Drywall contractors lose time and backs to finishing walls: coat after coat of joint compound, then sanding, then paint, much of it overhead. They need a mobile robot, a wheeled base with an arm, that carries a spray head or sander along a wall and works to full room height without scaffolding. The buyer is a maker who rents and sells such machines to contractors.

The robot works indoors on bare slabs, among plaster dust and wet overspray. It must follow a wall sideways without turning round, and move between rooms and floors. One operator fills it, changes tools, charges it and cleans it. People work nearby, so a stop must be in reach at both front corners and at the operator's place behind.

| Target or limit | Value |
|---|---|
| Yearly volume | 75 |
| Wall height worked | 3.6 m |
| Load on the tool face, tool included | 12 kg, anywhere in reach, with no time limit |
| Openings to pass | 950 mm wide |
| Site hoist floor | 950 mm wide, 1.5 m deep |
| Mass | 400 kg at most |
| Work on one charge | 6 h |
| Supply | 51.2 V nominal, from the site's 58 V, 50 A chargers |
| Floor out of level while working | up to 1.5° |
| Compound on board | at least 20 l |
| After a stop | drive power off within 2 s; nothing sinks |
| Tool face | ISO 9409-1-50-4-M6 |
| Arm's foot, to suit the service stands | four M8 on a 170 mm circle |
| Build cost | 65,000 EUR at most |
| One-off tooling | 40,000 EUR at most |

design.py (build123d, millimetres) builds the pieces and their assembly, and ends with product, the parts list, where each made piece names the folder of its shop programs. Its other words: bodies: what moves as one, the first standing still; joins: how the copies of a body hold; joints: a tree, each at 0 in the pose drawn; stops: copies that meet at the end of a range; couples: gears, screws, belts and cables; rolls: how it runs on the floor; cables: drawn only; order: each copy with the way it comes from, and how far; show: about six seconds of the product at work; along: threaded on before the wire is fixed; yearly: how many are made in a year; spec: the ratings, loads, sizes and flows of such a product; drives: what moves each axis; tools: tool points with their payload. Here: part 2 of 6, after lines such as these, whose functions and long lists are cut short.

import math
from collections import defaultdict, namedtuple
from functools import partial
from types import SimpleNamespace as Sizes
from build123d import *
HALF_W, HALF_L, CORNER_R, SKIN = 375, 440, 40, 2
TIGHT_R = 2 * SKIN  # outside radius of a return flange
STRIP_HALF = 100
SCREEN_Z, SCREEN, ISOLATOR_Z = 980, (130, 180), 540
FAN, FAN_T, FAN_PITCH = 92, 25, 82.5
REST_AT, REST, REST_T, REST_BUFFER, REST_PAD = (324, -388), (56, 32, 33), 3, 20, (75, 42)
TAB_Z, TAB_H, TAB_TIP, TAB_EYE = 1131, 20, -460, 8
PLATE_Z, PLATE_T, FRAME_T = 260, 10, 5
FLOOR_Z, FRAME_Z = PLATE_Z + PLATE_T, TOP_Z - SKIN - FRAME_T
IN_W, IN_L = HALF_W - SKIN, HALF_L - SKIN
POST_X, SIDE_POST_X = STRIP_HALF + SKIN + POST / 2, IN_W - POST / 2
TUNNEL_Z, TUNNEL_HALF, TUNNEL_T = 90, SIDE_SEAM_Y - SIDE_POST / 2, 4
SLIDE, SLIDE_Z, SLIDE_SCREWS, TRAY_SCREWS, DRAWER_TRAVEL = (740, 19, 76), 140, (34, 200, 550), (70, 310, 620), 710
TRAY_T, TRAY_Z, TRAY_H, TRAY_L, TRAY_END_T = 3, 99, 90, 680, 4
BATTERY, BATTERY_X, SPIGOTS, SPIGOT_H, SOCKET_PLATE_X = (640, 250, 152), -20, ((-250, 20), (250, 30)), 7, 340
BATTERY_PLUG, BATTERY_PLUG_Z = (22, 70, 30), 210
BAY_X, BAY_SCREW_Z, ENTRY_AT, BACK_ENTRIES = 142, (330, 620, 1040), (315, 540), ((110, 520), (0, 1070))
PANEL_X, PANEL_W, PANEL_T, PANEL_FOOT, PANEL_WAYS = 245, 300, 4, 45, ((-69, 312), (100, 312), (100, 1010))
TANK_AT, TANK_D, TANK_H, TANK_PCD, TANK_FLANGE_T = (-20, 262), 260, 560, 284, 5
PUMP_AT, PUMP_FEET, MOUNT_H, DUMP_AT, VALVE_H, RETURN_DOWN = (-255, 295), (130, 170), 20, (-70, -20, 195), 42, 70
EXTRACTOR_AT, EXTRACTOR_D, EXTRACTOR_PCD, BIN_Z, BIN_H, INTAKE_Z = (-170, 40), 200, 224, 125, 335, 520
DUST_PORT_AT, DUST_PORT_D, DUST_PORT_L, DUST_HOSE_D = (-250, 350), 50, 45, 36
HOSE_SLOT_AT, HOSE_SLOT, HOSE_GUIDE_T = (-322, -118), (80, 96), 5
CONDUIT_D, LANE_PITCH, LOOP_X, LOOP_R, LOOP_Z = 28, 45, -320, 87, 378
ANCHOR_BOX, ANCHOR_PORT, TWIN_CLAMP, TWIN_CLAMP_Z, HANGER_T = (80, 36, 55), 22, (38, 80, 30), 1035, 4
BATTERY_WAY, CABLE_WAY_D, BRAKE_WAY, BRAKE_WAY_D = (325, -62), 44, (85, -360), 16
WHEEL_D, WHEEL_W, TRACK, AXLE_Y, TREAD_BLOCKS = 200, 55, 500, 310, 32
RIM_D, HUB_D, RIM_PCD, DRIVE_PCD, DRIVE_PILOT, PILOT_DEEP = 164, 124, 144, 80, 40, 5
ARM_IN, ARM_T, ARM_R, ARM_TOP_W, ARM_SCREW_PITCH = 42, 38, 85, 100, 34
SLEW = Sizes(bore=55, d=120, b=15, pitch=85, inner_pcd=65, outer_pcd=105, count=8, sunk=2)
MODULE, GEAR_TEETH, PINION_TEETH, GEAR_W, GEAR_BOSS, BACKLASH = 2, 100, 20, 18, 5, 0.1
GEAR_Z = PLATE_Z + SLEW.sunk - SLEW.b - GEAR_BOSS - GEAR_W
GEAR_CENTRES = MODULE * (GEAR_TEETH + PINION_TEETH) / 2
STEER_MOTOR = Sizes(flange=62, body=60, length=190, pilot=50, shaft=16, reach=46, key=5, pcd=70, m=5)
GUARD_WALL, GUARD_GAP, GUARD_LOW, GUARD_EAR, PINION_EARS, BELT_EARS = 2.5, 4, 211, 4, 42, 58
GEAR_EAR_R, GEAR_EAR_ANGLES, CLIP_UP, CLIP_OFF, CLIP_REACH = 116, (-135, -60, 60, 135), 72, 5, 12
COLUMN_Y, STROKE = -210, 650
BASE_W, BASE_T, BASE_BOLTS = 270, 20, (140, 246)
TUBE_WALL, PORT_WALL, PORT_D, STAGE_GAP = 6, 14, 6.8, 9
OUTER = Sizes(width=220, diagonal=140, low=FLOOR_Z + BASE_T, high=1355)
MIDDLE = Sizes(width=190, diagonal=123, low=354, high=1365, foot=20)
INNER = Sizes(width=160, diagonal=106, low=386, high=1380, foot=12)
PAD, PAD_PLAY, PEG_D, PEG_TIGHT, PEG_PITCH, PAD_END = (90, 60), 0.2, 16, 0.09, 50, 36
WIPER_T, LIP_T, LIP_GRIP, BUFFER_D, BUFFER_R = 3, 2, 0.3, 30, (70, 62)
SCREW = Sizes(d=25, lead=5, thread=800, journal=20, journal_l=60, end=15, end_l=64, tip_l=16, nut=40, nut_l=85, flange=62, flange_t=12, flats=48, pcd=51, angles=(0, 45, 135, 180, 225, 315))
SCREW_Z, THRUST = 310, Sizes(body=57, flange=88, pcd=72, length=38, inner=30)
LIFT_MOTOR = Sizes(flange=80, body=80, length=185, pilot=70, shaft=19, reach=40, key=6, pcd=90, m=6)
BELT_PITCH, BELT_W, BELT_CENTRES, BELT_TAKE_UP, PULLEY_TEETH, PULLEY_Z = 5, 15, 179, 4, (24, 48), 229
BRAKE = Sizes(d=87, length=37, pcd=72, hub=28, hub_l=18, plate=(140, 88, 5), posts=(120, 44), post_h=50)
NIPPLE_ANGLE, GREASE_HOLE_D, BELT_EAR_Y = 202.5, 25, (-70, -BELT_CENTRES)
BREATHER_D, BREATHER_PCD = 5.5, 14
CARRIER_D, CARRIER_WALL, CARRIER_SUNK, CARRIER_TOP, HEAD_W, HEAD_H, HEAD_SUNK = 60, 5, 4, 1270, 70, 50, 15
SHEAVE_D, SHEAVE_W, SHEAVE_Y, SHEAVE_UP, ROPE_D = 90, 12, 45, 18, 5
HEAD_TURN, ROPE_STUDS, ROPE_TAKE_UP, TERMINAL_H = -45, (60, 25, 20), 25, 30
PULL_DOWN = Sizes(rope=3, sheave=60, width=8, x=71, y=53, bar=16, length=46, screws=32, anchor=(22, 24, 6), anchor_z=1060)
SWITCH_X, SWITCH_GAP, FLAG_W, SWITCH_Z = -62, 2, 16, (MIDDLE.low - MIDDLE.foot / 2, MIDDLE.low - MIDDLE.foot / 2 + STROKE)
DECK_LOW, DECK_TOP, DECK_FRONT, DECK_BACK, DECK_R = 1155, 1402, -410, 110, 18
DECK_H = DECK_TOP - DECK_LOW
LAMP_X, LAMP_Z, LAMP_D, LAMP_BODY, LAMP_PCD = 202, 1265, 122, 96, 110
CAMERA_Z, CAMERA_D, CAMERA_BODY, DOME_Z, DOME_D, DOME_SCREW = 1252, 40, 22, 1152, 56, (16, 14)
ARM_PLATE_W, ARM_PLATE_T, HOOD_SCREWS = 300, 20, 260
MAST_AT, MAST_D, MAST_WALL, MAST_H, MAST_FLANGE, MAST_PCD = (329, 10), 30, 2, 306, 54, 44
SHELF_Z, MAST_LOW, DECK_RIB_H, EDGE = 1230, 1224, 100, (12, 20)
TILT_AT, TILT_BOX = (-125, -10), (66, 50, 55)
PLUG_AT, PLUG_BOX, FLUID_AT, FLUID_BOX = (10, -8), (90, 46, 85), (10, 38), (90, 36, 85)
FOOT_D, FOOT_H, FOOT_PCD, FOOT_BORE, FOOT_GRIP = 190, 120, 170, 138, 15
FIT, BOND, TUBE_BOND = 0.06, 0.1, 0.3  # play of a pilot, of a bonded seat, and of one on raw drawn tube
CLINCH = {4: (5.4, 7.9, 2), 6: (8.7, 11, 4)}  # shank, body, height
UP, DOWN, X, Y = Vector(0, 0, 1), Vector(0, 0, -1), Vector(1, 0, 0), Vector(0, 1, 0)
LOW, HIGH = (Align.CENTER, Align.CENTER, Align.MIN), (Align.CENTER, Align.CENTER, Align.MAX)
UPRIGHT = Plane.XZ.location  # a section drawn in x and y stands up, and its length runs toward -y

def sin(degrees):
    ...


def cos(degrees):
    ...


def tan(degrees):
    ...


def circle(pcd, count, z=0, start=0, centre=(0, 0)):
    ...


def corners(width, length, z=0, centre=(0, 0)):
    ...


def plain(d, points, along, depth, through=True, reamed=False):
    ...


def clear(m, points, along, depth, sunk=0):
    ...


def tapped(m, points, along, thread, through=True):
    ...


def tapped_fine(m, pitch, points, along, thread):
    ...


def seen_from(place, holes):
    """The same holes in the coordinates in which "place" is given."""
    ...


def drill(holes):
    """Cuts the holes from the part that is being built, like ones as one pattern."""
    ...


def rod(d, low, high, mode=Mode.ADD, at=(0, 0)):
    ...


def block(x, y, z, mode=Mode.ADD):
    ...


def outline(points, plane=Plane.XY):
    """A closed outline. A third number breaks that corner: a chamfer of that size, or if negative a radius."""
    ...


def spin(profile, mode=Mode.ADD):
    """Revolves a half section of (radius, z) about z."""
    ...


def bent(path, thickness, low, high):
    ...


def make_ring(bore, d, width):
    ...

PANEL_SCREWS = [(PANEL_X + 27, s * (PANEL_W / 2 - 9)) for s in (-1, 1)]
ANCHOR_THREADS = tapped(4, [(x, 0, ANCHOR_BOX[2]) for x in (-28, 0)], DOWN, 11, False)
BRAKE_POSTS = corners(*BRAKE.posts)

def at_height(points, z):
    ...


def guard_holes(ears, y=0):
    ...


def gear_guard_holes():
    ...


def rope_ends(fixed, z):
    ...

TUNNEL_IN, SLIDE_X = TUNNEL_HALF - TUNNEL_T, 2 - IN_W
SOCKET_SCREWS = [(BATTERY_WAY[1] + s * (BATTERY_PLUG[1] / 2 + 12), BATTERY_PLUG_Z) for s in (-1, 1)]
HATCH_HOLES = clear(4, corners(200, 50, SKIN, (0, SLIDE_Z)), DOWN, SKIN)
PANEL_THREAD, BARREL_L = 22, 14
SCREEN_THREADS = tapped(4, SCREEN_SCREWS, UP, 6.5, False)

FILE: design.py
def make_operator_screen():
    with BuildPart() as screen:
        with BuildSketch():
            RectangleRounded(SCREEN[0] + 30, SCREEN[1] + 20, 6)
        extrude(amount=8)
        with Locations((0, 0, 8)):
            Box(SCREEN[0] - 10, SCREEN[1] - 10, 1, mode=Mode.SUBTRACT)
        Box(SCREEN[0] - 1, SCREEN[1] - 1, 22, align=HIGH)
        drill(SCREEN_THREADS)
    return screen.part


def make_isolator_knob():
    with BuildPart() as knob:
        spin([(0, 3), (30, 3, 1), (30, 0), (PANEL_THREAD / 2, 0), (PANEL_THREAD / 2, 1 - BARREL_L), (0, 1 - BARREL_L)])
        block((-6, 6), (-26, 26), (3, 9))
    return knob.part


# ================================================================ wheel modules
def involute(teeth):
    pitch = MODULE * teeth / 2
    base, root, tip = pitch * cos(20), pitch - 1.25 * MODULE, pitch + MODULE

    def flank(r):
        roll = math.acos(min(base / r, 1))
        return math.degrees((math.pi * MODULE / 2 - BACKLASH) / (2 * pitch) + tan(20) - math.radians(20) - math.tan(roll) + roll)

    start = max(base, pitch - MODULE)
    flanks = [(r, flank(r)) for r in (start, (start + tip) / 2, tip)]
    foot = (root, min(flanks[0][1] + math.degrees(0.08 * MODULE / root), 160 / teeth))
    with BuildSketch() as wheel:
        with BuildLine():
            for k in range(teeth):
                point = lambda r, a, turn=k * 360 / teeth: (r * cos(turn + a), r * sin(turn + a))
                rising, falling = [point(r, -a) for r, a in flanks], [point(r, a) for r, a in flanks[::-1]]
                ThreePointArc(*rising)
                Line(rising[-1], falling[0])
                ThreePointArc(*falling)
                Polyline(falling[-1], point(*foot), point(root, 360 / teeth - foot[1]), point(start, 360 / teeth - flanks[0][1]))
        make_face()
    return wheel.sketch


GEAR_TOP = GEAR_W + GEAR_BOSS
GEAR_PROFILE = [(18, 0, 1), (MODULE * (GEAR_TEETH + 2) / 2, 0), (MODULE * (GEAR_TEETH + 2) / 2, GEAR_W), (40, GEAR_W), (40, GEAR_TOP),
                (SLEW.bore / 2 - FIT, GEAR_TOP), (SLEW.bore / 2 - FIT, GEAR_TOP + 4, 0.5), (18, GEAR_TOP + 4, 1)]
ARM_SCREWS = [(ARM_IN + ARM_T / 2, k * ARM_SCREW_PITCH) for k in (-1, 0, 1)]
GEAR_ARM_HOLES = clear(8, at_height(ARM_SCREWS, GEAR_W), DOWN, GEAR_W, sunk=9)
GEAR_SLEW_HOLES = clear(5, circle(SLEW.inner_pcd, SLEW.count, 0, 22.5), UP, GEAR_TOP)


def make_steering_gear():
    with BuildPart() as gear:
        spin(GEAR_PROFILE)
        drill(GEAR_ARM_HOLES + GEAR_SLEW_HOLES)
        extrude(involute(GEAR_TEETH), 2 * GEAR_TOP, both=True, mode=Mode.INTERSECT)
    return gear.part


PINION_W = GEAR_W + 3
PINION_PROFILE = [(STEER_MOTOR.shaft / 2, 0, 0.5), (MODULE * (PINION_TEETH + 2) / 2, 0), (MODULE * (PINION_TEETH + 2) / 2, PINION_W), (STEER_MOTOR.shaft / 2, PINION_W, 0.5)]


def keyway_to(bore, key):
    return (bore + key) / 2 - 0.2  # DIN 6885


KEYWAY_TO = keyway_to(STEER_MOTOR.shaft, STEER_MOTOR.key)


def make_steering_pinion():
    with BuildPart() as pinion:
        spin(PINION_PROFILE)
        extrude(involute(PINION_TEETH), PINION_W, mode=Mode.INTERSECT)
        block((0, KEYWAY_TO), (-STEER_MOTOR.key / 2, STEER_MOTOR.key / 2), (0, PINION_W), Mode.SUBTRACT)
    return pinion.part


def guard_cup(path, ears):
    """A cup under the chassis plate round the given sketch, with an ear at each screw."""
    floor = GUARD_LOW + GUARD_WALL
    with BuildSketch(Plane.XY.offset(PLATE_Z)) as lugs:
        for hole in ears:
            SlotCenterPoint((hole.at.X / 2, hole.at.Y), (hole.at.X, hole.at.Y), 16)
    extrude(lugs.sketch, GUARD_EAR, dir=DOWN)
    extrude(path(GUARD_GAP + GUARD_WALL).moved(Pos(0, 0, GUARD_LOW)), PLATE_Z - GUARD_LOW, dir=UP)
    extrude(path(GUARD_GAP).moved(Pos(0, 0, floor)), PLATE_Z - floor, dir=UP, mode=Mode.SUBTRACT)
    drill(ears)


def round_pinion(grow):
    with BuildSketch() as room:
        with Locations((0, -15)):
            SlotCenterToCenter(30, MODULE * (PINION_TEETH + 2) + 2 * grow, rotation=90)
    return room.sketch


def make_pinion_guard():
    """Round the pinion at the origin, up to the gear's teeth at -y."""
    with BuildPart() as guard:
        guard_cup(round_pinion, guard_holes(PINION_EARS))
        rod(MODULE * (GEAR_TEETH + 2) + GUARD_GAP, GUARD_LOW + GUARD_WALL, PLATE_Z, Mode.SUBTRACT, (0, -GEAR_CENTRES))
        rod(MODULE * GEAR_TEETH - 2, GUARD_LOW, PLATE_Z, Mode.SUBTRACT, (0, -GEAR_CENTRES))
    return guard.part


def make_gear_guard():
    """A fence round the gear's teeth, open toward the pinion's guard at +y."""
    inside = MODULE * (GEAR_TEETH + 2) + GUARD_GAP
    opening = MODULE * (PINION_TEETH + 2) / 2 + GUARD_GAP + GUARD_WALL + 0.5
    with BuildPart() as guard:
        with BuildSketch(Plane.XY.offset(PLATE_Z)):
            for hole in gear_guard_holes():
                SlotCenterPoint((0.9 * hole.at.X, 0.9 * hole.at.Y), (hole.at.X, hole.at.Y), 16)
        extrude(amount=-GUARD_EAR)
        rod(inside + 2 * GUARD_WALL, GEAR_Z - 2, PLATE_Z)
        rod(inside, GEAR_Z - 2, PLATE_Z, Mode.SUBTRACT)
        block((-opening, opening), (0, inside), (GUARD_LOW, PLATE_Z), Mode.SUBTRACT)
        drill(gear_guard_holes())
    return guard.part


CLIP_HOLES = clear(4, [(CLIP_REACH, CLIP_UP, -1.5)], UP, 1.5)


def make_cable_clip():
    """On the wheel's side of the side arm."""
    with BuildPart() as clip:
        block((0, CLIP_REACH + 5), (CLIP_UP - 5, CLIP_UP + 5), (-1.5, 0))
        with Locations(Plane((0, CLIP_UP, -CLIP_OFF), z_dir=Y)):
            Cylinder(CLIP_OFF - 0.1, 10)
            Cylinder(3.5, 10, mode=Mode.SUBTRACT)
        drill(CLIP_HOLES)
    return clip.part


ARM_RISE = GEAR_Z - WHEEL_D / 2
SIDE_ARM_HOLES = clear(8, circle(DRIVE_PCD, 6, ARM_T), DOWN, ARM_T, sunk=20)
SIDE_ARM_THREADS = tapped(8, [(y, ARM_RISE, ARM_T / 2) for _, y in ARM_SCREWS], -Y, 19, False) + tapped(4, [(CLIP_REACH, CLIP_UP, 0)], UP, 9, False)


def make_side_arm():
    """Axle along z, the wheel's side on z = 0, the steering gear at +y."""
    reach = math.hypot(ARM_TOP_W / 2, ARM_RISE)
    touch = math.degrees(math.atan2(ARM_RISE, ARM_TOP_W / 2) - math.acos(ARM_R / reach))
    x, y = ARM_R * cos(touch), ARM_R * sin(touch)
    with BuildPart() as arm:
        with BuildSketch():
            with BuildLine():
                Polyline((x, y), (ARM_TOP_W / 2, ARM_RISE), (-ARM_TOP_W / 2, ARM_RISE), (-x, y))
                ThreePointArc((-x, y), (0, -ARM_R), (x, y))
            make_face()
        extrude(amount=ARM_T)
        rod(DRIVE_PILOT, 0, PILOT_DEEP, Mode.SUBTRACT)
        drill(SIDE_ARM_HOLES + SIDE_ARM_THREADS)
    return arm.part


RIM_PROFILE = [(HUB_D / 2, -WHEEL_W / 2, 1), (RIM_D / 2, -WHEEL_W / 2, 1), (RIM_D / 2, WHEEL_W / 2, 1), (HUB_D / 2, WHEEL_W / 2, 1)]
RIM_HOLES = clear(6, circle(RIM_PCD, 6, WHEEL_W / 2), DOWN, WHEEL_W, sunk=23)
HUB_THREADS = tapped(6, circle(RIM_PCD, 6, -WHEEL_W / 2), DOWN, 9)
DRIVE_THREADS = tapped(8, circle(DRIVE_PCD, 6, ARM_IN), DOWN, 14, False)


def make_wheel_rim():
    with BuildPart() as rim:
        spin(RIM_PROFILE)
        drill(RIM_HOLES)
    return rim.part


def make_tyre():
    with BuildPart() as tyre:
        spin([(RIM_D / 2, -WHEEL_W / 2), (WHEEL_D / 2, -WHEEL_W / 2, 2), (WHEEL_D / 2, WHEEL_W / 2, 2), (RIM_D / 2, WHEEL_W / 2)])
        with Locations((0, 0, -WHEEL_W / 2), (0, 0, WHEEL_W / 2)):
            with PolarLocations(WHEEL_D / 2, TREAD_BLOCKS, 180 / TREAD_BLOCKS):
                Box(10, 6, 0.6 * WHEEL_W, mode=Mode.SUBTRACT)
    return tyre.part


def make_wheel_drive_case():
    with BuildPart() as case:
        spin([(0, -38), (50, -38), (50, 29), (55, 29), (55, ARM_IN, 1), ((DRIVE_PILOT - FIT) / 2, ARM_IN), ((DRIVE_PILOT - FIT) / 2, ARM_IN + 4, 0.5), (0, ARM_IN + 4)])
        drill(DRIVE_THREADS)
    return case.part


def make_wheel_drive_hub():
    face, r = -WHEEL_W / 2, (HUB_D - FIT) / 2
    with BuildPart() as hub:
        spin([(0, -44), (r, -44, 3), (r, face - 9), (79, face - 9), (79, face), (r, face), (r, 28.8, 1), (50.1, 28.8), (50.1, -38.2), (0, -38.2)])
        drill(HUB_THREADS)
    return hub.part


SLEW_HOLES = clear(5, circle(SLEW.outer_pcd, SLEW.count, 0, 22.5), UP, SLEW.b, sunk=5)
SLEW_THREADS = tapped(5, circle(SLEW.inner_pcd, SLEW.count, 0, 22.5), UP, SLEW.b)


def race(outer, bore, d, width):
    """One ring of a rolling bearing; the inner one carries the rolling elements as a ridge."""
    mid, ridge, gap = (bore + d) / 4, min((d - bore) / 10, 3), 0.05
    r = mid + gap if outer else mid
    edge = (d if outer else bore) / 2
    spin([(edge, 0, 0.3), (r, 0), (r, width / 2 - ridge), (r + ridge, width / 2), (r, width / 2 + ridge), (r, width), (edge, width, 0.3)])


def make_slewing_ring(outer):
    with BuildPart() as ring:
        race(outer, SLEW.bore, SLEW.d, SLEW.b)
        drill(SLEW_HOLES if outer else SLEW_THREADS)
    return ring.part


def servo_holes(motor):
    return clear(motor.m, circle(motor.pcd, 4, 8, 45), DOWN, 8)


def make_servo_case(motor):
    """Flange on z = 0, shaft downward."""
    with BuildPart() as case:
        Box(motor.flange, motor.flange, 8, align=LOW)
        half, cut = motor.body / 2, motor.body / 3
        extrude(outline([(half, half, cut), (-half, half, cut), (-half, -half, cut), (half, -half, cut)]), motor.length, dir=UP)
        rod(motor.pilot, -3, 0)
        block((half, half + 16), (-10, 10), (motor.length - 60, motor.length - 15))  # power and encoder plugs
        rod(motor.shaft + 4.1, -3, 30, Mode.SUBTRACT)
        drill(servo_holes(motor))
    return case.part


def shaft_thread(motor):
    return tapped(5, [(0, 0, -motor.reach)], UP, 12, False)


def make_servo_shaft(motor):
    with BuildPart() as shaft:
        rod(motor.shaft + 4, PINION_W - 1 - motor.reach, 29.9)
        rod(motor.shaft - 0.02, -motor.reach, 0)
        block((0, keyway_to(motor.shaft, motor.key) - 0.3), (0.01 - motor.key / 2, motor.key / 2 - 0.01), (1 - motor.reach, 18 - motor.reach))  # fitted key
        drill(shaft_thread(motor))
    return shaft.part


# ================================================================ lift
def octagon(width, diagonal, radius=0):
    half = width / 2
    short = diagonal * math.sqrt(2) - half
    quarter = [(half, short), (short, half)]
    points = [(x * cos(a) - y * sin(a), x * sin(a) + y * cos(a)) for a in (0, 90, 180, 270) for x, y in quarter]
    return outline([(*p, -radius) if radius else p for p in points])


def ports(stage, z):
    return circle(2 * stage.diagonal - PORT_WALL, 4, z, 45)


def pad_seats(stage):
    """Where the pads sit: (height, angle of the face, whether on the outside). Two raised ones stop the stroke."""
    seats = [] if stage is INNER else [(stage.high - PAD_END, a, False) for a in (0, 90, 180, 270)]
    if stage is not OUTER:
        around = OUTER if stage is MIDDLE else MIDDLE
        seats += [(stage.low + PAD_END, a, True) for a in (0, 90, 180, 270)]
        seats += [(around.high - PAD_END - PAD[1] - STROKE, a, True) for a in (0, 180)]
    return seats


GREASE_AT = Vector(-OUTER.width / 2, round((TUBE_WALL / 2 - OUTER.width / 2) * tan(NIPPLE_ANGLE)), MIDDLE.low - MIDDLE.foot - SCREW.flange_t / 2)
ROPE_ANCHOR_PLACE = Plane((OUTER.width / 2 - TUBE_WALL - PULL_DOWN.anchor[2], PULL_DOWN.y, PULL_DOWN.anchor_z), x_dir=Y, z_dir=X).location
ROPE_ANCHOR_THREADS = tapped(5, [(9, s * 6, PULL_DOWN.anchor[2]) for s in (-1, 1)], DOWN, PULL_DOWN.anchor[2])
ROPE_ANCHOR_HOLES = ROPE_ANCHOR_THREADS + plain(3.2, [(0, PULL_DOWN.anchor[1] / 2, PULL_DOWN.anchor[2] / 2)], -Y, PULL_DOWN.anchor[1])
ANCHOR_WALL_HOLES = seen_from(ROPE_ANCHOR_PLACE, clear(5, [h.at + UP * TUBE_WALL for h in ROPE_ANCHOR_THREADS], DOWN, TUBE_WALL))


def make_rope_anchor():
    """In the gap between the outer tubes; the pull-down rope passes through it and ends in a swaged stop."""
    width, height, thickness = PULL_DOWN.anchor
    with BuildPart() as anchor:
        block((-6, width - 6), (-height / 2, height / 2), (0, thickness))
        drill(ROPE_ANCHOR_HOLES)
    return anchor.part


def make_grease_plug():
    """The column breathes through it, and not past its wipers. The foam behind its holes is left out"""
    r = GREASE_HOLE_D / 2
    with BuildPart() as plug:
        spin([(0, 2), (r + 3, 2, 1), (r + 3, 0), (r + 0.3, 0), (r + 0.3, -TUBE_WALL, 1), (r - 2, -TUBE_WALL), (r - 2, 0), (0, 0)])
        drill(plain(BREATHER_D, [(0, 0, 2), *circle(BREATHER_PCD, 6, 2)], DOWN, 2))
    return plug.part


def stage_holes(stage):
    holes = tapped(8, ports(stage, stage.low), UP, 30, False) + tapped(8, ports(stage, stage.high), DOWN, 30, False)
    for z, angle, _ in pad_seats(stage):
        holes += seen_from(Rot(0, 0, angle), plain(PEG_D, [(stage.width / 2, s * PEG_PITCH / 2, z) for s in (-1, 1)], -X, TUBE_WALL, reamed=True))
    if stage is OUTER:
        holes += tapped_fine(12, 1, [(stage.width / 2, SWITCH_X, z) for z in SWITCH_Z], -X, TUBE_WALL)
        holes += ANCHOR_WALL_HOLES + plain(GREASE_HOLE_D, [GREASE_AT], X, TUBE_WALL)
    return holes


def stage_section(stage):
    with BuildSketch() as section:
        add(octagon(stage.width, stage.diagonal, 4))
        add(octagon(stage.width - 2 * TUBE_WALL, stage.diagonal - PORT_WALL, 4), mode=Mode.SUBTRACT)
        with Locations(*ports(stage, 0)):
            Circle(PORT_D / 2, mode=Mode.SUBTRACT)
    return section.sketch


def make_lift_tube(stage):
    with BuildPart() as tube:
        extrude(stage_section(stage).moved(Pos(0, 0, stage.low)), stage.high - stage.low, dir=UP)
        drill(stage_holes(stage))
    return tube.part


PAD_T, PEG_H = STAGE_GAP - PAD_PLAY, TUBE_WALL - 1


def make_guide_pad():
    """Shut in between two tubes. Pads are faced in steps of 0.1 and chosen to suit the extrusions; all are drawn alike"""
    with BuildPart() as pad:
        with BuildSketch():
            RectangleRounded(*PAD, 4)
        extrude(amount=-PAD_T)
        for s in (-1, 1):
            rod(PEG_D + PEG_TIGHT, 0, PEG_H, at=(s * PEG_PITCH / 2, 0))
    return pad.part


def wiper_ring(stage, within, gap, thickness):
    with BuildPart() as ring:
        extrude(octagon(stage.width, stage.diagonal + 1, 4), thickness, dir=UP)
        extrude(octagon(within.width + 2 * gap, within.diagonal + gap, 4 + min(gap, 0)), thickness, dir=UP, mode=Mode.SUBTRACT)
        drill(plain(8.2, ports(stage, thickness), DOWN, thickness))
    return ring.part


def make_wiper_frame(stage, within):
    return wiper_ring(stage, within, 1, WIPER_T)


def make_wiper_lip(stage, within):
    """Clamped under its frame, and drawn into the tube that it wipes."""
    return wiper_ring(stage, within, -LIP_GRIP, LIP_T)


def buffers(z, lower=False):
    return circle(2 * BUFFER_R[0], 2, z, 90) if lower else circle(2 * BUFFER_R[1], 2, z, 135)


BASE_TOP_HOLES = (clear(10, corners(*BASE_BOLTS, BASE_T), DOWN, BASE_T) + tapped(6, circle(THRUST.pcd, 4, BASE_T, 0) + buffers(BASE_T, True), DOWN, BASE_T)
                  + clear(8, rope_ends(True, BASE_T), DOWN, BASE_T))
BASE_UNDER_HOLES = clear(8, ports(OUTER, 0), UP, BASE_T, sunk=9)


def make_column_base():
    with BuildPart() as base:
        with BuildSketch():
            RectangleRounded(BASE_W, BASE_W, 12)
            Circle(THRUST.body / 2, mode=Mode.SUBTRACT)
        extrude(amount=BASE_T)
        drill(BASE_TOP_HOLES + BASE_UNDER_HOLES)
    return base.part


NUT_SCREWS = [Vector(SCREW.pcd / 2 * cos(a), SCREW.pcd / 2 * sin(a), 0) for a in SCREW.angles]
CARRIER_PIN = Vector(0, CARRIER_D / 2 - CARRIER_WALL / 2, 0)
RETURN_BLOCK_PLACE = Pos(PULL_DOWN.x, PULL_DOWN.y - PULL_DOWN.width / 2 - 3 - PULL_DOWN.bar / 2, -PULL_DOWN.bar / 2) * Rot(0, 90, 0)
RETURN_BLOCK_SCREWS = clear(5, [(PULL_DOWN.bar / 2, 0, s * PULL_DOWN.screws / 2) for s in (-1, 1)], -X, PULL_DOWN.bar)
RETURN_AXLE = tapped(8, [(0, PULL_DOWN.bar / 2, 0)], -Y, PULL_DOWN.bar)
PULL_DOWN_AT = Vector(PULL_DOWN.x - PULL_DOWN.sheave / 2, PULL_DOWN.y, 0)
MIDDLE_FOOT_TOP_HOLES = (tapped(6, buffers(MIDDLE.foot), DOWN, MIDDLE.foot) + plain(14, rope_ends(True, MIDDLE.foot) + ports(INNER, MIDDLE.foot), DOWN, MIDDLE.foot)  # for the ropes, and for the inner foot's screws
                         + plain(3, [CARRIER_PIN + UP * (MIDDLE.foot - CARRIER_SUNK)], DOWN, 5, False, True))
MIDDLE_FOOT_UNDER_HOLES = (clear(8, ports(MIDDLE, 0), UP, MIDDLE.foot, sunk=9) + tapped(6, NUT_SCREWS, UP, MIDDLE.foot - CARRIER_SUNK)
                           + tapped(5, at_height([h.at for h in seen_from(RETURN_BLOCK_PLACE, RETURN_BLOCK_SCREWS)], 0), UP, 12, False))
INNER_FOOT_HOLES = clear(8, ports(INNER, 0) + rope_ends(False, 0), UP, INNER.foot) + plain(14, rope_ends(True, 0), UP, INNER.foot) + clear(4, [PULL_DOWN_AT], UP, INNER.foot)


def make_return_block():
    with BuildPart() as bar:
        Box(PULL_DOWN.bar, PULL_DOWN.bar, PULL_DOWN.length)
        drill(RETURN_BLOCK_SCREWS + RETURN_AXLE)
    return bar.part


def make_middle_foot():
    with BuildPart() as foot:
        extrude(octagon(MIDDLE.width + 4, MIDDLE.diagonal + 2, 4), MIDDLE.foot, dir=UP)
        block((MIDDLE.width / 2, OUTER.width / 2 - TUBE_WALL - SWITCH_GAP), (SWITCH_X - FLAG_W / 2, SWITCH_X + FLAG_W / 2), (0, MIDDLE.foot))  # flag for the limit switches
        block((PULL_DOWN_AT.X - 6, MIDDLE.width), (PULL_DOWN.y - RETURN_SHEAVE.mid - 0.5, PULL_DOWN.y + RETURN_SHEAVE.mid + 0.5), (0, MIDDLE.foot), Mode.SUBTRACT)  # for the return sheave
        rod(SCREW.nut, 0, MIDDLE.foot, Mode.SUBTRACT)
        rod(CARRIER_D + TUBE_BOND, MIDDLE.foot - CARRIER_SUNK, MIDDLE.foot, Mode.SUBTRACT)
        drill(MIDDLE_FOOT_TOP_HOLES + MIDDLE_FOOT_UNDER_HOLES)
    return foot.part


def make_inner_foot():
    with BuildPart() as foot:
        extrude(octagon(INNER.width + 4, INNER.diagonal + 2, 4), INNER.foot, dir=UP)
        rod(CARRIER_D + 6, 0, INNER.foot, Mode.SUBTRACT)
        drill(INNER_FOOT_HOLES)
    return foot.part


CARRIER_L = CARRIER_TOP - MIDDLE.low + CARRIER_SUNK
HEAD_THREADS = [h for s in (-1, 1) for h in tapped(10, [(0, s * HEAD_W / 2, HEAD_SUNK + SHEAVE_UP)], Y * -s, 21, False)]


HEAD_SCREWS = [h for s in (-1, 1) for h in clear(5, [(s * HEAD_W / 2, 0, HEAD_SUNK / 2)], X * -s, (HEAD_W - CARRIER_D) / 2)]
CARRIER_HOLES = (plain(3, [CARRIER_PIN], UP, 6, False)
                 + seen_from(Rot(0, 0, HEAD_TURN), [h for s in (-1, 1) for h in tapped(5, [(s * CARRIER_D / 2, 0, CARRIER_L - HEAD_SUNK / 2)], X * -s, CARRIER_WALL)]))


def make_carrier_tube():
    with BuildPart() as tube:
        add(make_ring(CARRIER_D - 2 * CARRIER_WALL, CARRIER_D, CARRIER_L))
        drill(CARRIER_HOLES)
    return tube.part


def make_carrier_head():
    with BuildPart() as head:
        Box(HEAD_W, HEAD_W, HEAD_H, align=LOW)
        rod(CARRIER_D + TUBE_BOND, 0, HEAD_SUNK, Mode.SUBTRACT)
        drill(HEAD_THREADS + HEAD_SCREWS)
    return head.part


# A sheave: its diameter on the rope, its width, the rope, the flanges' height over the groove, its middle over the seat, its screw
HOIST_SHEAVE = Sizes(d=SHEAVE_D, width=SHEAVE_W, rope=ROPE_D, flange=7, mid=SHEAVE_Y - HEAD_W / 2, m=10)
RETURN_SHEAVE = Sizes(d=PULL_DOWN.sheave, width=PULL_DOWN.width, rope=PULL_DOWN.rope, flange=3.5, mid=PULL_DOWN.width / 2 + 3, m=8)


def sheave_hub(size):
    return size.mid + size.width / 2 + 1


def make_sheave(size, wheel):
    mid, bore, root = size.mid, size.m / 2 + 0.1, (size.d - size.rope) / 2
    low, high, rim, floor = mid - size.width / 2, mid + size.width / 2, root + size.flange, 0.3 * size.rope
    with BuildPart() as sheave:
        if wheel:
            spin([(12.05, low), (rim, low), (rim, low + 2), (root, mid - floor), (root, mid + floor), (rim, high - 2), (rim, high), (12.05, high), (12.05, mid + 2), (14.05, mid), (12.05, mid - 2)])
        else:
            spin([(bore, 0), (12, 0), (12, mid - 2), (14, mid), (12, mid + 2), (12, sheave_hub(size)), (bore, sheave_hub(size))])
    return sheave.part


def make_rope_terminal(m, stud):
    """A stud below z = 0, with a socket in its end to hold the rope from twisting while the nut is turned."""
    with BuildPart() as terminal:
        spin([(0, -stud), (m / 2, -stud, 0.075 * m), (m / 2, 0), (m / 2 + 1.5, 0), (m / 2 + 1.5, TERMINAL_H - 4), (m / 2 - 0.25, TERMINAL_H), (0, TERMINAL_H)])
        with BuildSketch(Plane.XY.offset(-stud)):
            RegularPolygon(m / 4, 6, major_radius=False)
        extrude(amount=m / 2, mode=Mode.SUBTRACT)
    return terminal.part


def make_buffer(height):
    with BuildPart() as buffer:
        rod(BUFFER_D, 0, height)
        chamfer(buffer.edges().sort_by(Axis.Z)[-1], 2)
        rod(6, -12, 0)
    return buffer.part


def make_limit_switch():
    with BuildPart() as switch:
        spin([(0, -TUBE_WALL), (6, -TUBE_WALL), (6, 0), (8.5, 0), (8.5, 4), (6, 4), (6, 30), (4, 36), (0, 36)])
    return switch.part


SCREW_END = -SCREW.journal_l - SCREW.end_l
SCREW_END_THREAD = tapped(5, [(0, 0, SCREW_END)], UP, 12, False) + tapped(5, [(0, 0, SCREW.thread + SCREW.tip_l)], DOWN, 12, False)


def make_ball_screw():
    with BuildPart() as screw:
        rod(SCREW.d, 0, SCREW.thread)
        rod(SCREW.journal, -SCREW.journal_l, SCREW.thread + SCREW.tip_l)
        rod(SCREW.end, SCREW_END, 0)
        block((0, SCREW.end / 2 + 2), (-2.49, 2.49), (SCREW_END + 1, -SCREW.journal_l - 2))  # fitted key, for the pulley and the brake
        drill(SCREW_END_THREAD)
    return screw.part


NUT_HOLES = clear(6, at_height(NUT_SCREWS, -SCREW.flange_t), UP, SCREW.flange_t)
NIPPLE_WAY = Vector(cos(NIPPLE_ANGLE), sin(NIPPLE_ANGLE), 0)
NIPPLE_THREAD = tapped(6, [NIPPLE_WAY * (SCREW.flange / 2) + DOWN * (SCREW.flange_t / 2)], -NIPPLE_WAY, 7, False)


def make_grease_nipple():
    with BuildPart() as nipple:
        spin([(0, -5.5), (3, -5.5, 0.5), (3, 3), (2.4, 5), (2.4, 6.5), (3.25, 8), (1.8, 10.5), (0, 10.5)])  # DIN 71412 A
        with BuildSketch():
            RegularPolygon(3.5, 6, major_radius=False)
        extrude(amount=3)
    return nipple.part


def make_ball_nut():
    with BuildPart() as nut:
        rod(SCREW.flange, -SCREW.flange_t, 0)
        Box(SCREW.flange, SCREW.flats, SCREW.flange_t, align=HIGH, mode=Mode.INTERSECT)
        rod(SCREW.nut - 0.02, 0, SCREW.nut_l - SCREW.flange_t)
        rod(SCREW.d + 0.4, -SCREW.flange_t, SCREW.nut_l, Mode.SUBTRACT)
        drill(NUT_HOLES + NIPPLE_THREAD)
    return nut.part


THRUST_FLANGE = SCREW_Z - OUTER.low
THRUST_HOLES = clear(6, circle(THRUST.pcd, 4), DOWN, THRUST_FLANGE, sunk=7)


def make_thrust_bearing(outer):
    """Flanged pair of angular contact bearings; z = 0 is the screw's shoulder."""
    r, mid = THRUST.inner / 2 + 0.05 * outer, -THRUST.length / 2
    track = [(r, -THRUST.length), (r, mid - 5), (r + 5, mid), (r, mid + 5), (r, 0)]
    with BuildPart() as bearing:
        if outer:
            spin([*track, (THRUST.flange / 2, 0, 1), (THRUST.flange / 2, -THRUST_FLANGE), ((THRUST.body - FIT) / 2, -THRUST_FLANGE), ((THRUST.body - FIT) / 2, -THRUST.length, 1)])
            drill(THRUST_HOLES)
        else:
            spin([*track, (SCREW.journal / 2, 0), (SCREW.journal / 2, -THRUST.length)])
    return bearing.part


GUIDE_H, GUIDE_BORE, GUIDE_D = SCREW.tip_l + 1, SCREW.journal + BOND, CARRIER_D - 2 * CARRIER_WALL - 0.8
GUIDE_PROFILE = [(GUIDE_BORE / 2, 0, 0.5), (GUIDE_D / 2, 0, 1), (GUIDE_D / 2, GUIDE_H, 1), (GUIDE_BORE / 2, GUIDE_H, 0.5)]


def make_screw_guide():
    with BuildPart() as guide:
        spin(GUIDE_PROFILE)
    return guide.part

def pulley_radius(teeth):
    return teeth * BELT_PITCH / (2 * math.pi) - 0.57  # HTD 5M


def make_pulley(teeth, bore, key, hub):
    with BuildPart() as pulley:
        rod(2 * pulley_radius(teeth), 0, PINION_W)
        with PolarLocations(pulley_radius(teeth) - 0.5, teeth):
            Cylinder(1.5, PINION_W, align=LOW, mode=Mode.SUBTRACT)
        for z in (0, PINION_W - 2):
            rod(2 * pulley_radius(teeth) + 6, z, z + 2)
        if hub:
            rod(BRAKE.hub, -hub, 0)
        rod(bore, -hub, PINION_W, Mode.SUBTRACT)
        block((0, keyway_to(bore, key)), (-key / 2, key / 2), (-hub, PINION_W), Mode.SUBTRACT)
    return pulley.part


def round_pulleys(grow):
    """Round the screw's pulley at the origin and the motor's at -y."""
    small, large = [pulley_radius(n) + grow for n in PULLEY_TEETH]
    lean = math.degrees(math.asin((large - small) / BELT_CENTRES))
    a, b = (large * cos(lean), -large * sin(lean)), (small * cos(lean), -BELT_CENTRES - small * sin(lean))
    with BuildSketch() as loop:
        with BuildLine():
            ThreePointArc(a, (0, large), (-a[0], a[1]))
            Line((-a[0], a[1]), (-b[0], b[1]))
            ThreePointArc((-b[0], b[1]), (0, -BELT_CENTRES - small), b)
            Line(b, a)
        make_face()
    return loop.sketch


def make_belt():
    with BuildPart() as belt:
        extrude(round_pulleys(1.7), BELT_W, dir=UP)
        extrude(round_pulleys(0), BELT_W, dir=UP, mode=Mode.SUBTRACT)
    return belt.part


BELT_GUARD_HOLES = [h for y in BELT_EAR_Y for h in guard_holes(BELT_EARS, y)]


def round_belt(gap):
    """Round the screw's pulley and the nuts under the motor."""
    r, end = pulley_radius(PULLEY_TEETH[1]) + 2 + gap, -BELT_CENTRES - LIFT_MOTOR.flange / 2 + 2 - gap
    return outline([(r, r, 1 - r), (-r, r, 1 - r), (-r, end, -gap), (r, end, -gap)])


def make_belt_guard():
    with BuildPart() as guard:
        guard_cup(round_belt, BELT_GUARD_HOLES)
        rod(BRAKE.hub + 4, GUARD_LOW, PLATE_Z, Mode.SUBTRACT)
    return guard.part


# The holding brake sits on the screw itself, so that neither the belt nor the motor holds the deck up.
BRAKE_Z = PLATE_Z - BRAKE.post_h - BRAKE.plate[2]
BRAKE_HUB_Z = SCREW_Z + SCREW_END - 1
BRAKE_PLATE_HOLES = clear(6, BRAKE_POSTS, UP, BRAKE.plate[2])
BRAKE_PLATE_THREADS = tapped(4, circle(BRAKE.pcd, 3, 0, 90), UP, BRAKE.plate[2])
BRAKE_HOLES = clear(4, circle(BRAKE.pcd, 3, -BRAKE.length, 90), UP, BRAKE.length, sunk=BRAKE.length - 25)


BRAKE_POST_THREAD = tapped(6, [(0, 0, -BRAKE.post_h)], UP, 12, False)


def make_brake_post():
    with BuildPart() as post:
        with BuildSketch():
            RegularPolygon(5, 6, major_radius=False)
        extrude(amount=-BRAKE.post_h)
        rod(6, 0, PLATE_T)
        drill(BRAKE_POST_THREAD)
    return post.part


def make_brake_plate():
    with BuildPart() as plate:
        with BuildSketch():
            RectangleRounded(*BRAKE.plate[:2], 6)
            Circle(BRAKE.hub / 2 + 2, mode=Mode.SUBTRACT)
            with Locations(*rope_ends(True, 0)):  # for the spanner that sets the ropes
                Circle(11, mode=Mode.SUBTRACT)
        extrude(amount=BRAKE.plate[2])
        drill(BRAKE_PLATE_HOLES + BRAKE_PLATE_THREADS)
    return plate.part


def make_screw_brake(disc):
    """It hangs under z = 0: friction plate, disc, armature and coil."""
    r, hub, low = BRAKE.pcd / 2 - 5, BRAKE.hub / 2, BRAKE_HUB_Z - BRAKE_Z
    with BuildPart() as brake:
        if disc:
            spin([(SCREW.end / 2, low), (hub, low), (hub, -11), (r, -11), (r, -5), (hub, -5), (hub, low + BRAKE.hub_l), (SCREW.end / 2, low + BRAKE.hub_l)])
            block((0, keyway_to(SCREW.end, 5)), (-2.5, 2.5), (low, 0), Mode.SUBTRACT)
        else:
            spin([(hub + 1.5, 0), (BRAKE.d / 2, 0), (BRAKE.d / 2, -BRAKE.length, 1), (hub + 1.5, -BRAKE.length), (hub + 1.5, -11.05), (r + 0.5, -11.05), (r + 0.5, -4.95), (hub + 1.5, -4.95)])
            drill(BRAKE_HOLES)
    return brake.part


# ================================================================ supply, controls and material feed
TRAY_HALF = TUNNEL_IN - SLIDE[1]
TRAY_PATH = [(-TRAY_HALF, TRAY_H), (-TRAY_HALF, 0, 2 * TRAY_T), (TRAY_HALF, 0, 2 * TRAY_T), (TRAY_HALF, TRAY_H)]
TRAY_PLACE, TRAY_X = Plane((0, 0, TRAY_Z), x_dir=Y, z_dir=X).location, TRAY_END_T - IN_W
TRAY_HOLES = [h for s in (-1, 1) for h in clear(5, [(s * (TRAY_HALF - TRAY_T), SLIDE_Z - TRAY_Z, SLIDE_X + x) for x in TRAY_SCREWS], X * s, TRAY_T)]
TRAY_END_NUTS = plain(CLINCH[4][0], at_height([h.at for h in HATCH_HOLES], 0), UP, TRAY_END_T)


def make_battery_tray():
    """Two unequal holes take the pack's spigots, so that it lies only one way round."""
    with BuildPart() as tray:
        bent(TRAY_PATH, TRAY_T, TRAY_X, TRAY_X + TRAY_L)
        drill(TRAY_HOLES + [h for x, d in SPIGOTS for h in plain(d + 0.6, [(0, TRAY_T, BATTERY_X + x)], -Y, TRAY_T)])
    return tray.part


def make_tray_end():
    with BuildPart() as end:
        block((-TRAY_HALF, TRAY_HALF), (TRAY_Z, TRAY_Z + TRAY_H), (0, TRAY_END_T))
        drill(TRAY_END_NUTS)
    return end.part


SLIDE_BODY_THREADS = tapped(5, [(x, 0, 0) for x in SLIDE_SCREWS], UP, 4)
SLIDE_THREADS = tapped(5, [(x, 0, SLIDE[1]) for x in TRAY_SCREWS], DOWN, 5)


def make_slide(moving, side):
    """Along x, the tunnel's wall on z = 0 and the release lever toward "side". The middle rail and the balls are left out"""
    length, width, height = SLIDE
    with BuildPart() as rail:
        if moving:
            block((0, length - 10), (4 - height / 2, height / 2 - 4), (width - 5, width))
            block((0, length - 10), (2.1 - height / 2, height / 2 - 2.1), (width - 8, width - 5))
            block((8, length - 10), (8 - height / 2, height / 2 - 8), (width - 8, width - 5), Mode.SUBTRACT)
            block((DRAWER_TRAVEL + 10, length - 10), (-5, 5), (6, width))  # out stop
            block((0, 30), (side * 20, side * (height / 2 + 12)), (width - 2, width))
            drill(SLIDE_THREADS)
        else:
            block((0, length), (-height / 2, height / 2), (0, width - 2.9))
            block((0, length - 10), (2 - height / 2, height / 2 - 2), (width - 8.1, width - 4.9), Mode.SUBTRACT)
            block((0, length - 10), (3.9 - height / 2, height / 2 - 3.9), (4, width), Mode.SUBTRACT)
            block((0, 10), (-5, 5), (0, 10))
            drill(SLIDE_BODY_THREADS)
    return rail.part


def make_battery():
    length, width, height = BATTERY
    y, z = BATTERY_WAY[1], BATTERY_PLUG_Z - TRAY_Z - TRAY_T
    with BuildPart() as pack:
        Box(*BATTERY, align=LOW)
        fillet(pack.edges().filter_by(Axis.X), 6)
        for s in (-1, 1):  # a sunk handle at each end, for two people
            block((s * (length / 2 - 20), s * (length / 2 - 110)), (-60, 60), (height - 40, height), Mode.SUBTRACT)
            block((s * (length / 2 - 55), s * (length / 2 - 75)), (-60, 60), (height - 12, height))
        for x, d in SPIGOTS:
            with Locations((x, 0, 0)):
                Cylinder(d / 2, TRAY_T, align=HIGH)
            with Locations((x, 0, -TRAY_T)):
                Cone(d / 2 - 4, d / 2, SPIGOT_H - TRAY_T, align=HIGH)
        with Locations(Plane((length / 2, y, z), x_dir=Y, z_dir=X)):
            Box(*BATTERY_PLUG[1:], BATTERY_PLUG[0], align=LOW)
    return pack.part


BATTERY_SOCKET_THREADS = tapped(5, [(*p, 0) for p in SOCKET_SCREWS], DOWN, 10, False)
BATTERY_SOCKET_H = BATTERY_PLUG[2] + 14


def make_battery_socket():
    """Its back is z = 0; its flared mouth leads the pack's plug in."""
    depth = SOCKET_PLATE_X - BATTERY_X - BATTERY[0] / 2 - 2
    with BuildPart() as socket:
        with Locations((BATTERY_WAY[1], BATTERY_PLUG_Z, 0)):
            Box(BATTERY_PLUG[1] + 36, BATTERY_SOCKET_H, depth, align=HIGH)
        with Locations((BATTERY_WAY[1], BATTERY_PLUG_Z, -depth)):
            Box(BATTERY_PLUG[1] + 1, BATTERY_PLUG[2] + 1, BATTERY_PLUG[0] - 1, align=LOW, mode=Mode.SUBTRACT)
        chamfer(socket.faces().sort_by(Axis.Z)[0].inner_wires()[0].edges(), 4)
        drill(BATTERY_SOCKET_THREADS)
    return socket.part


BAY_PATH = [(IN_W - 0.5, TUNNEL_HALF), (BAY_X, TUNNEL_HALF, TIGHT_R), (BAY_X, -TUNNEL_HALF, TIGHT_R), (IN_W - 0.5, -TUNNEL_HALF)]
BAY_HOLES = [h for s in (-1, 1) for h in clear(4, [(SIDE_POST_X, s * (TUNNEL_HALF - SKIN), z) for z in BAY_SCREW_Z], Y * s, SKIN)]
# The bay's cable entries, each seen from outside
ENTRIES = {"front": Plane((ENTRY_AT[0], -TUNNEL_HALF, ENTRY_AT[1]), x_dir=X, z_dir=-Y), "rear": Plane((ENTRY_AT[0], TUNNEL_HALF, ENTRY_AT[1]), x_dir=X, z_dir=Y),
           "wet side": Plane((BAY_X, *BACK_ENTRIES[0]), x_dir=Y, z_dir=-X), "deck": Plane((BAY_X, *BACK_ENTRIES[1]), x_dir=Y, z_dir=-X)}


def make_bay_wall():
    """Parts the electrics from the wet side. The fan keeps the bay under filtered air, and the entries are puttied shut round their cables."""
    with BuildPart() as wall:
        bent(BAY_PATH, SKIN, FLOOR_Z, FRAME_Z - 0.5)
        drill(BAY_HOLES + [h for entry in ENTRIES.values() for h in plain(CABLE_WAY_D, [entry.origin], -entry.z_dir, SKIN)])
    return wall.part


# Units on the electrical plate: what is bought, size along y, z and off the plate, grams, and each copy's (y, z, face)
UNITS = {
    "Wheel servo drive": ("two-axis servo drive 48 V, 2 x 20 A, 40 A peak, safe torque off, brake outputs", (120, 90, 36), 520, [(-75, 490, 1), (75, 490, 1), (-75, 600, 1)]),
    "Lift servo drive": ("servo drive 48 V, 25 A, 60 A peak, safe torque off, two brake outputs", (120, 90, 40), 560, [(75, 600, 1)]),
    "Contactor": ("DC contactor 48 V 200 A, 24 V coil, mirror contact, precharge resistor", (56, 56, 62), 430, [(20, 370, 1), (105, 370, 1)]),
    "Main fuse": ("fuse 125 A 80 V DC in holder", (90, 36, 34), 140, [(-85, 370, 1)]),
    "Charge fuse": ("fuse 63 A 80 V DC in holder", (60, 30, 30), 70, [(-85, 418, 1)]),
    "Converter fuse": ("fuse 15 A 80 V DC in holder", (60, 30, 30), 60, [(20, 421, 1)]),
    "Converter": ("DC converter 48 V to 24 V, 480 W", (120, 100, 44), 900, [(-75, 715, 1)]),
    "Safety controller": ("safety controller 24 V, two-channel stop inputs, contactor outputs", (110, 100, 70), 450, [(75, 715, 1)]),
    "Computer": ("fanless vision computer 24 V 60 W with network switch and radio", (250, 170, 70), 3600, [(0, 875, 1)]),
    "Arm controller": ("robot arm controller 48 V DC 15 A, CANopen master, brake chopper, valve output", (260, 200, 60), 4300, [(0, 640, -1)]),
    "Fuse block": ("fused distribution block 48 V 200 A, 8 ways", (200, 60, 45), 520, [(0, 400, -1)]),
    "Control fuse block": ("fused distribution block 24 V 20 A, 8 ways", (100, 50, 40), 210, [(60, 810, -1)]),
}
PLUG_ROW, PLUG_H, UNIT_RAIL = 12, 6, 4
PANEL_H = FRAME_Z - FLOOR_Z
PANEL_PATH = [(PANEL_FOOT, PANEL_H), (-PANEL_T, PANEL_H, 2 * PANEL_T), (-PANEL_T, 0, 2 * PANEL_T), (PANEL_FOOT, 0)]
PANEL_PLACE = Pos(PANEL_X, 0, FLOOR_Z) * UPRIGHT


def unit_place(y, z, face):
    return Plane((PANEL_X - PANEL_T * (face < 0), y, z), x_dir=Y, z_dir=X * face).location


def unit_holes(size):
    return clear(4, [(s * (size[0] / 2 + 6), 0, UNIT_RAIL) for s in (-1, 1)], DOWN, UNIT_RAIL)


def make_unit(size):
    """A boxed unit on its mounting rail, with cooling ribs and a row of plugs; all are drawn to one pattern"""
    length, width, height = size
    with BuildPart() as unit:
        block((-length / 2, length / 2), (-width / 2, width / 2), (UNIT_RAIL / 2, height))
        Box(length + 24, min(width, 30), UNIT_RAIL, align=LOW)
        with Locations((0, 0, height)):
            with GridLocations(12, 1, int(length // 14), 1):
                Box(6, width - 2 * PLUG_ROW - 2, 8, mode=Mode.SUBTRACT)
        block((-0.4 * length, 0.4 * length), (-width / 2, PLUG_ROW - width / 2), (height, height + PLUG_H))
        drill(unit_holes(size))
    return unit.part


FAN_HOLES = clear(4, corners(FAN_PITCH, FAN_PITCH, FAN_T), DOWN, FAN_T)


def make_fan():
    with BuildPart() as fan:
        with BuildSketch():
            RectangleRounded(FAN, FAN, 5)
            Circle(FAN / 2 - 2, mode=Mode.SUBTRACT)
            Circle(18)
            with PolarLocations(30, 7):
                Rectangle(32, 9, rotation=20)
        extrude(amount=FAN_T)
        drill(FAN_HOLES)
    return fan.part


def panel_threads():
    seats = [h for _, size, _, spots in UNITS.values() for spot in spots for h in seen_from(unit_place(*spot), unit_holes(size))]
    return tapped(4, [(0, h.at.Z - FLOOR_Z, -h.at.Y) for h in seats], -X, PANEL_T)


PANEL_HOLES = clear(6, [(x - PANEL_X, PANEL_T, y) for x, y in PANEL_SCREWS], -Y, PANEL_T)
PANEL_TOP_HOLES = clear(4, [(x - PANEL_X, PANEL_H - PANEL_T, y) for x, y in PANEL_SCREWS], Y, PANEL_T)


def make_electrical_plate():
    with BuildPart() as plate:
        bent(PANEL_PATH, PANEL_T, -PANEL_W / 2, PANEL_W / 2)
        drill(plain(CABLE_WAY_D, [(0, z - FLOOR_Z, -y) for y, z in PANEL_WAYS], -X, PANEL_T))
        drill(PANEL_HOLES + PANEL_TOP_HOLES + panel_threads())
    return plate.part


def make_grommet(hole, sheet):
    """In a sheet that lies below z = 0."""
    r, lip, wall = hole / 2, 2, 2
    with BuildPart() as grommet:
        spin([(r - wall, lip, -0.8), (r + lip, lip, -0.8), (r + lip, 0), (r, 0), (r, -sheet), (r + lip, -sheet), (r + lip, -sheet - lip, -0.8), (r - wall, -sheet - lip, -0.8)])
    return grommet.part


TANK_HOLES = clear(5, circle(TANK_PCD, 4, TANK_FLANGE_T, 45), DOWN, TANK_FLANGE_T)


def make_hopper():
    r = TANK_D / 2
    with BuildPart() as hopper:
        spin([(14, -TANK_H), (19, -TANK_H), (19, 30 - TANK_H), (r, 110 - TANK_H), (r, 0), (r + 22, 0), (r + 22, TANK_FLANGE_T), (r, TANK_FLANGE_T), (r, 20), (r - 4, 20), (r - 4, 113 - TANK_H), (14, 33 - TANK_H)])
        drill(TANK_HOLES + plain(12, [(-r, 0, -RETURN_DOWN)], X, 4))  # the last is the return port
    return hopper.part


def make_hopper_cock():
    """On the hopper's outlet, whose end is z = 0; drawn open."""
    with BuildPart() as cock:
        spin([(19, 18), (24, 18, 1), (24, -24, 2), (16, -24), (16, -VALVE_H, 1), (12, -VALVE_H), (12, 0), (19, 0)])
        block((-36, -20), (-5, 5), (-17, -7))
        block((-40, -36), (-9, 9), (-80, -3))  # lever
    return cock.part


def make_hopper_lid():
    r = TANK_D / 2
    with BuildPart() as lid:
        spin([(0, 20), (r + 0.3, 20), (r + 0.3, 8), (r + 4, 8), (r + 4, 26, -3), (0, 26)])
    return lid.part


PUMP_HOLES = clear(8, corners(*PUMP_FEET, 6), DOWN, 6)
DUMP_THREAD = tapped(10, [DUMP_AT], -Y, 11, False)
MOUNT_THREAD = tapped(8, [(0, 0, MOUNT_H)], DOWN, 11, False)


def make_pump():
    with BuildPart() as pump:
        Box(PUMP_FEET[0] + 30, PUMP_FEET[1] + 30, 6, align=LOW)
        block((-50, 50), (-90, -10), (6, 200))  # gear case
        with Locations(Plane((0, -10, 135), z_dir=Y)):
            Cylinder(55, 120, align=LOW)  # motor
        block((50, 80), (-70, -30), (130, 190))
        rod(50, 50, 190, at=(90, -50))  # piston pump
        rod(40, 60, 230, at=(-70, -40))  # filter
        block((-70, -50), (-55, -25), (80, 120))
        drill(PUMP_HOLES + DUMP_THREAD)
    return pump.part


def make_dump_valve():
    with BuildPart() as valve:
        spin([(0, -8), (5, -8, 0.5), (5, 0), (9, 0), (9, 6), (0, 6)])
        block((-15, 15), (-15, 15), (6, 40))
        rod(34, 40, 80)  # solenoid
    return valve.part


def make_rubber_mount():
    with BuildPart() as mount:
        rod(30, 0, MOUNT_H)
        rod(8, -PLATE_T, 0)
        drill(MOUNT_THREAD)
    return mount.part


EXTRACTOR_HOLES = clear(6, circle(EXTRACTOR_PCD, 3, 6, 60), DOWN, 6)


def make_extractor():
    """Turbine below, cyclone and filter above, a duct between them at +x; the bin pulls out toward -x."""
    r, head = EXTRACTOR_D / 2, BIN_Z + BIN_H + 1
    with BuildPart() as extractor:
        rod(EXTRACTOR_D, 0, BIN_Z)
        spin([(0, head), (r + 4, head), (r + 4, head + 20), (r, head + 20), (r, INTAKE_Z + 40, -20), (0, INTAKE_Z + 40)])
        block((r - 30, r + 30), (-30, 30), (20, INTAKE_Z))
        rod(EXTRACTOR_D + 1, BIN_Z, head, Mode.SUBTRACT)
        with Locations(Plane((0, 0, INTAKE_Z), z_dir=Y)):
            Cylinder(DUST_HOSE_D / 2, r + 20, align=LOW)
        with PolarLocations(EXTRACTOR_PCD / 2 - 4, 3, 60):
            Box(28, 24, 6, align=LOW)
        drill(EXTRACTOR_HOLES)
    return extractor.part


def make_dust_bin():
    r = EXTRACTOR_D / 2
    with BuildPart() as bin_:
        rod(EXTRACTOR_D, 0, BIN_H)
        block((-r - 40, 10 - r), (-10, 10), (110, 240))  # handle
        block((-r - 28, -r), (-10, 10), (122, 228), Mode.SUBTRACT)
        rod(EXTRACTOR_D - 5, 2.5, BIN_H, Mode.SUBTRACT)
    return bin_.part


def make_loop_anchor():
    """The fixed end of a conduit's hanging loop; the conduit enters from below."""
    with BuildPart() as case:
        Box(*ANCHOR_BOX, align=LOW)
        fillet(case.edges().filter_by(Axis.Z), 4)
        drill(ANCHOR_THREADS)
    return case.part


def make_dust_port():
    """Takes the sander's hose; its flap is shut while the spray head is fitted."""
    r, hose = DUST_PORT_D / 2, DUST_HOSE_D / 2
    with BuildPart() as port:
        spin([(0, 7), (r, 7, 1), (r, 4), (r + 7, 4, 1), (r + 7, 0), (r, 0), (r, -BARREL_L), (hose, -BARREL_L), (hose, -DUST_PORT_L), (hose - 2, -DUST_PORT_L), (hose - 2, 4), (0, 4)])
    return port.part


# ================================================================ deck
HOOD_PATH = [(HALF_W, 0), (HALF_W, DECK_H, DECK_R), (-HALF_W, DECK_H, DECK_R), (-HALF_W, 0)]
HOOD_PLACE = Pos(0, 0, DECK_LOW) * UPRIGHT
FACE_PLACE = Pos(0, DECK_FRONT + SKIN, 0) * UPRIGHT
HOOD_SCREW_AT = corners(HOOD_SCREWS, HOOD_SCREWS, DECK_TOP, (0, COLUMN_Y))
MAST_SCREW_AT = circle(MAST_PCD, 3, DECK_TOP, 180, MAST_AT)
BOX_THREADS = {box: tapped(4, [(s * (box[0] / 2 - 10), 0, 0) for s in (-1, 1)], UP, 8, False) for box in (TILT_BOX, PLUG_BOX, FLUID_BOX)}
BOX_SCREW_AT = [Vector(*at, DECK_TOP) + h.at for at, box in ((TILT_AT, TILT_BOX), (PLUG_AT, PLUG_BOX), (FLUID_AT, FLUID_BOX)) for h in BOX_THREADS[box]]
LAMP_THREADS = tapped(4, circle(LAMP_PCD, 3, 0, 90), UP, 6.5, False)
DOME_THREADS = tapped(3, [(s * DOME_SCREW[0], DOME_SCREW[1], 0) for s in (-1, 1)], UP, 4.5, False)


def make_deck_hood():
    holes = clear(6, HOOD_SCREW_AT, DOWN, SKIN) + clear(4, MAST_SCREW_AT + BOX_SCREW_AT, DOWN, SKIN) + plain(FOOT_D + 3, [(0, COLUMN_Y, DECK_TOP)], DOWN, SKIN)
    holes += [h for at, d in ((MAST_AT, MAST_D + 1), (TILT_AT, 20), (PLUG_AT, 40)) for h in plain(d, [(*at, DECK_TOP)], DOWN, SKIN)]
    with BuildPart() as hood:
        bent(HOOD_PATH, SKIN, -DECK_BACK, -DECK_FRONT)
        drill(seen_from(HOOD_PLACE.inverse(), holes))
    return hood.part


def centre_holes():
    return plain(CAMERA_BODY + 0.3, [(0, CAMERA_Z, SKIN)], DOWN, SKIN) + clear(3, [h.at + Vector(0, DOME_Z, SKIN) for h in DOME_THREADS], DOWN, SKIN)


def make_deck_face(front):
    top, r = DECK_TOP - SKIN, DECK_R - SKIN
    with BuildPart() as face:
        extrude(outline([(-IN_W, DECK_LOW), (IN_W, DECK_LOW), (IN_W, top, -r), (-IN_W, top, -r)]), SKIN, dir=UP)
        if front:
            for s in (-1, 1):
                centre = Vector(s * LAMP_X, LAMP_Z, SKIN)
                drill(plain(LAMP_BODY + 1, [centre], DOWN, SKIN) + clear(4, [centre + h.at for h in LAMP_THREADS], DOWN, SKIN))
            drill(centre_holes())
    return face.part


def make_deck_rib():
    top, r = DECK_TOP - SKIN, DECK_R - SKIN
    with BuildPart() as rib:
        extrude(outline([(-IN_W, top - DECK_RIB_H), (IN_W, top - DECK_RIB_H), (IN_W, top, -r), (-IN_W, top, -r)]), SKIN, dir=UP)
    return rib.part


DECK_RIB_Y = COLUMN_Y + ARM_PLATE_W / 2 + 2 * SKIN
TWIN_CLAMP_HOLE = clear(6, [(-TWIN_CLAMP[0] / 2, 0, 0)], X, TWIN_CLAMP[0])


def make_conduit_hanger():
    """Hangs from the deck through the hose guide, and carries the weight of both conduits."""
    y, half, top, back = HOSE_SLOT_AT[1], TWIN_CLAMP[1] / 2 - 4, DECK_TOP - SKIN, DECK_RIB_Y - SKIN
    with BuildPart() as hanger:
        low = TWIN_CLAMP_Z - TWIN_CLAMP[2] / 2
        extrude(outline([(y - half, top), (y - half, low, -8), (y + half, low, -8), (y + half, DECK_LOW), (back, top - DECK_RIB_H), (back, top)]), HANGER_T, dir=UP)
        drill(clear(6, [(y, TWIN_CLAMP_Z, HANGER_T)], DOWN, HANGER_T))
    return hanger.part


def make_conduit_tab():
    """Stands out between the two conduits, which are tied to its eye."""
    root = LOOP_X + TWIN_CLAMP[0] / 2
    with BuildPart() as tab:
        with BuildSketch():
            with Locations((TAB_TIP + TAB_H / 2, TAB_Z)):
                Rectangle(root - TAB_TIP - TAB_H / 2, TAB_H, align=(Align.MIN, Align.CENTER))
                Circle(TAB_H / 2)
            with Locations((TAB_TIP + TAB_H, TAB_Z)):
                Circle(TAB_EYE / 2, mode=Mode.SUBTRACT)
        extrude(amount=HANGER_T)
    return tab.part


def make_rest_pad():
    """In a front corner of the deck, which is its origin."""
    width, depth = REST_PAD
    with BuildPart() as pad:
        extrude(outline([(0, 0, 4), (0, depth), (-width, depth, -15), (-width, 0)]), REST_T, dir=UP)
    return pad.part


def make_twin_clamp():
    """Both halves and the cover plate are drawn as one"""
    with BuildPart() as clamp:
        Box(*TWIN_CLAMP)
        with GridLocations(1, LANE_PITCH, 1, 2):
            Cylinder(CONDUIT_D / 2, TWIN_CLAMP[2], mode=Mode.SUBTRACT)
        drill(TWIN_CLAMP_HOLE)
    return clamp.part


def make_safety_edge():
    """Along x, under the rim of a sheet that ends on z = 0."""
    width, height = EDGE
    with BuildPart() as edge:
        extrude(outline([(-width / 2, 10), (-width / 2, -height, 1 - width / 2), (width / 2, -height, 1 - width / 2), (width / 2, 10)], Plane.YZ), IN_W - 1, both=True)
        Box(2 * IN_W, SKIN, 10, align=LOW, mode=Mode.SUBTRACT)
    return edge.part


def make_mast_shelf():
    (x, y), back = MAST_AT, DECK_BACK - SKIN
    with BuildPart() as shelf:
        extrude(outline([(IN_W, back), (x - 70, back), (x - MAST_D, y - MAST_D, -15), (IN_W, y - 50)]), SKIN, dir=UP)
        drill(plain(MAST_D + TUBE_BOND, [(x, y, SKIN)], DOWN, SKIN))
    return shelf.part


def make_deck_strip():
    with BuildPart() as strip:
        block((-STRIP_HALF, STRIP_HALF), (DECK_LOW, DECK_TOP), (0, SKIN))
        drill(centre_holes())
    return strip.part


def make_floodlight():
    with BuildPart() as lamp:
        spin([(0, -60), (30, -60), (LAMP_BODY / 2, -45), (LAMP_BODY / 2, 0), (LAMP_D / 2, 0), (LAMP_D / 2, 11, 1), (LAMP_D / 2 - 3, 11), (LAMP_D / 2 - 3, 9), (0, 9)])
        with Locations((0, 0, -60)):
            with GridLocations(10, 1, 7, 1):
                Box(5, LAMP_BODY, 50, mode=Mode.SUBTRACT)
        drill(LAMP_THREADS)
    return lamp.part


def make_floodlight_lens():
    with BuildPart() as lens:
        spin([(0, 9), (LAMP_D / 2 - 3, 9), (LAMP_D / 2 - 3, 12), (LAMP_D / 4, 14), (0, 14)])
    return lens.part
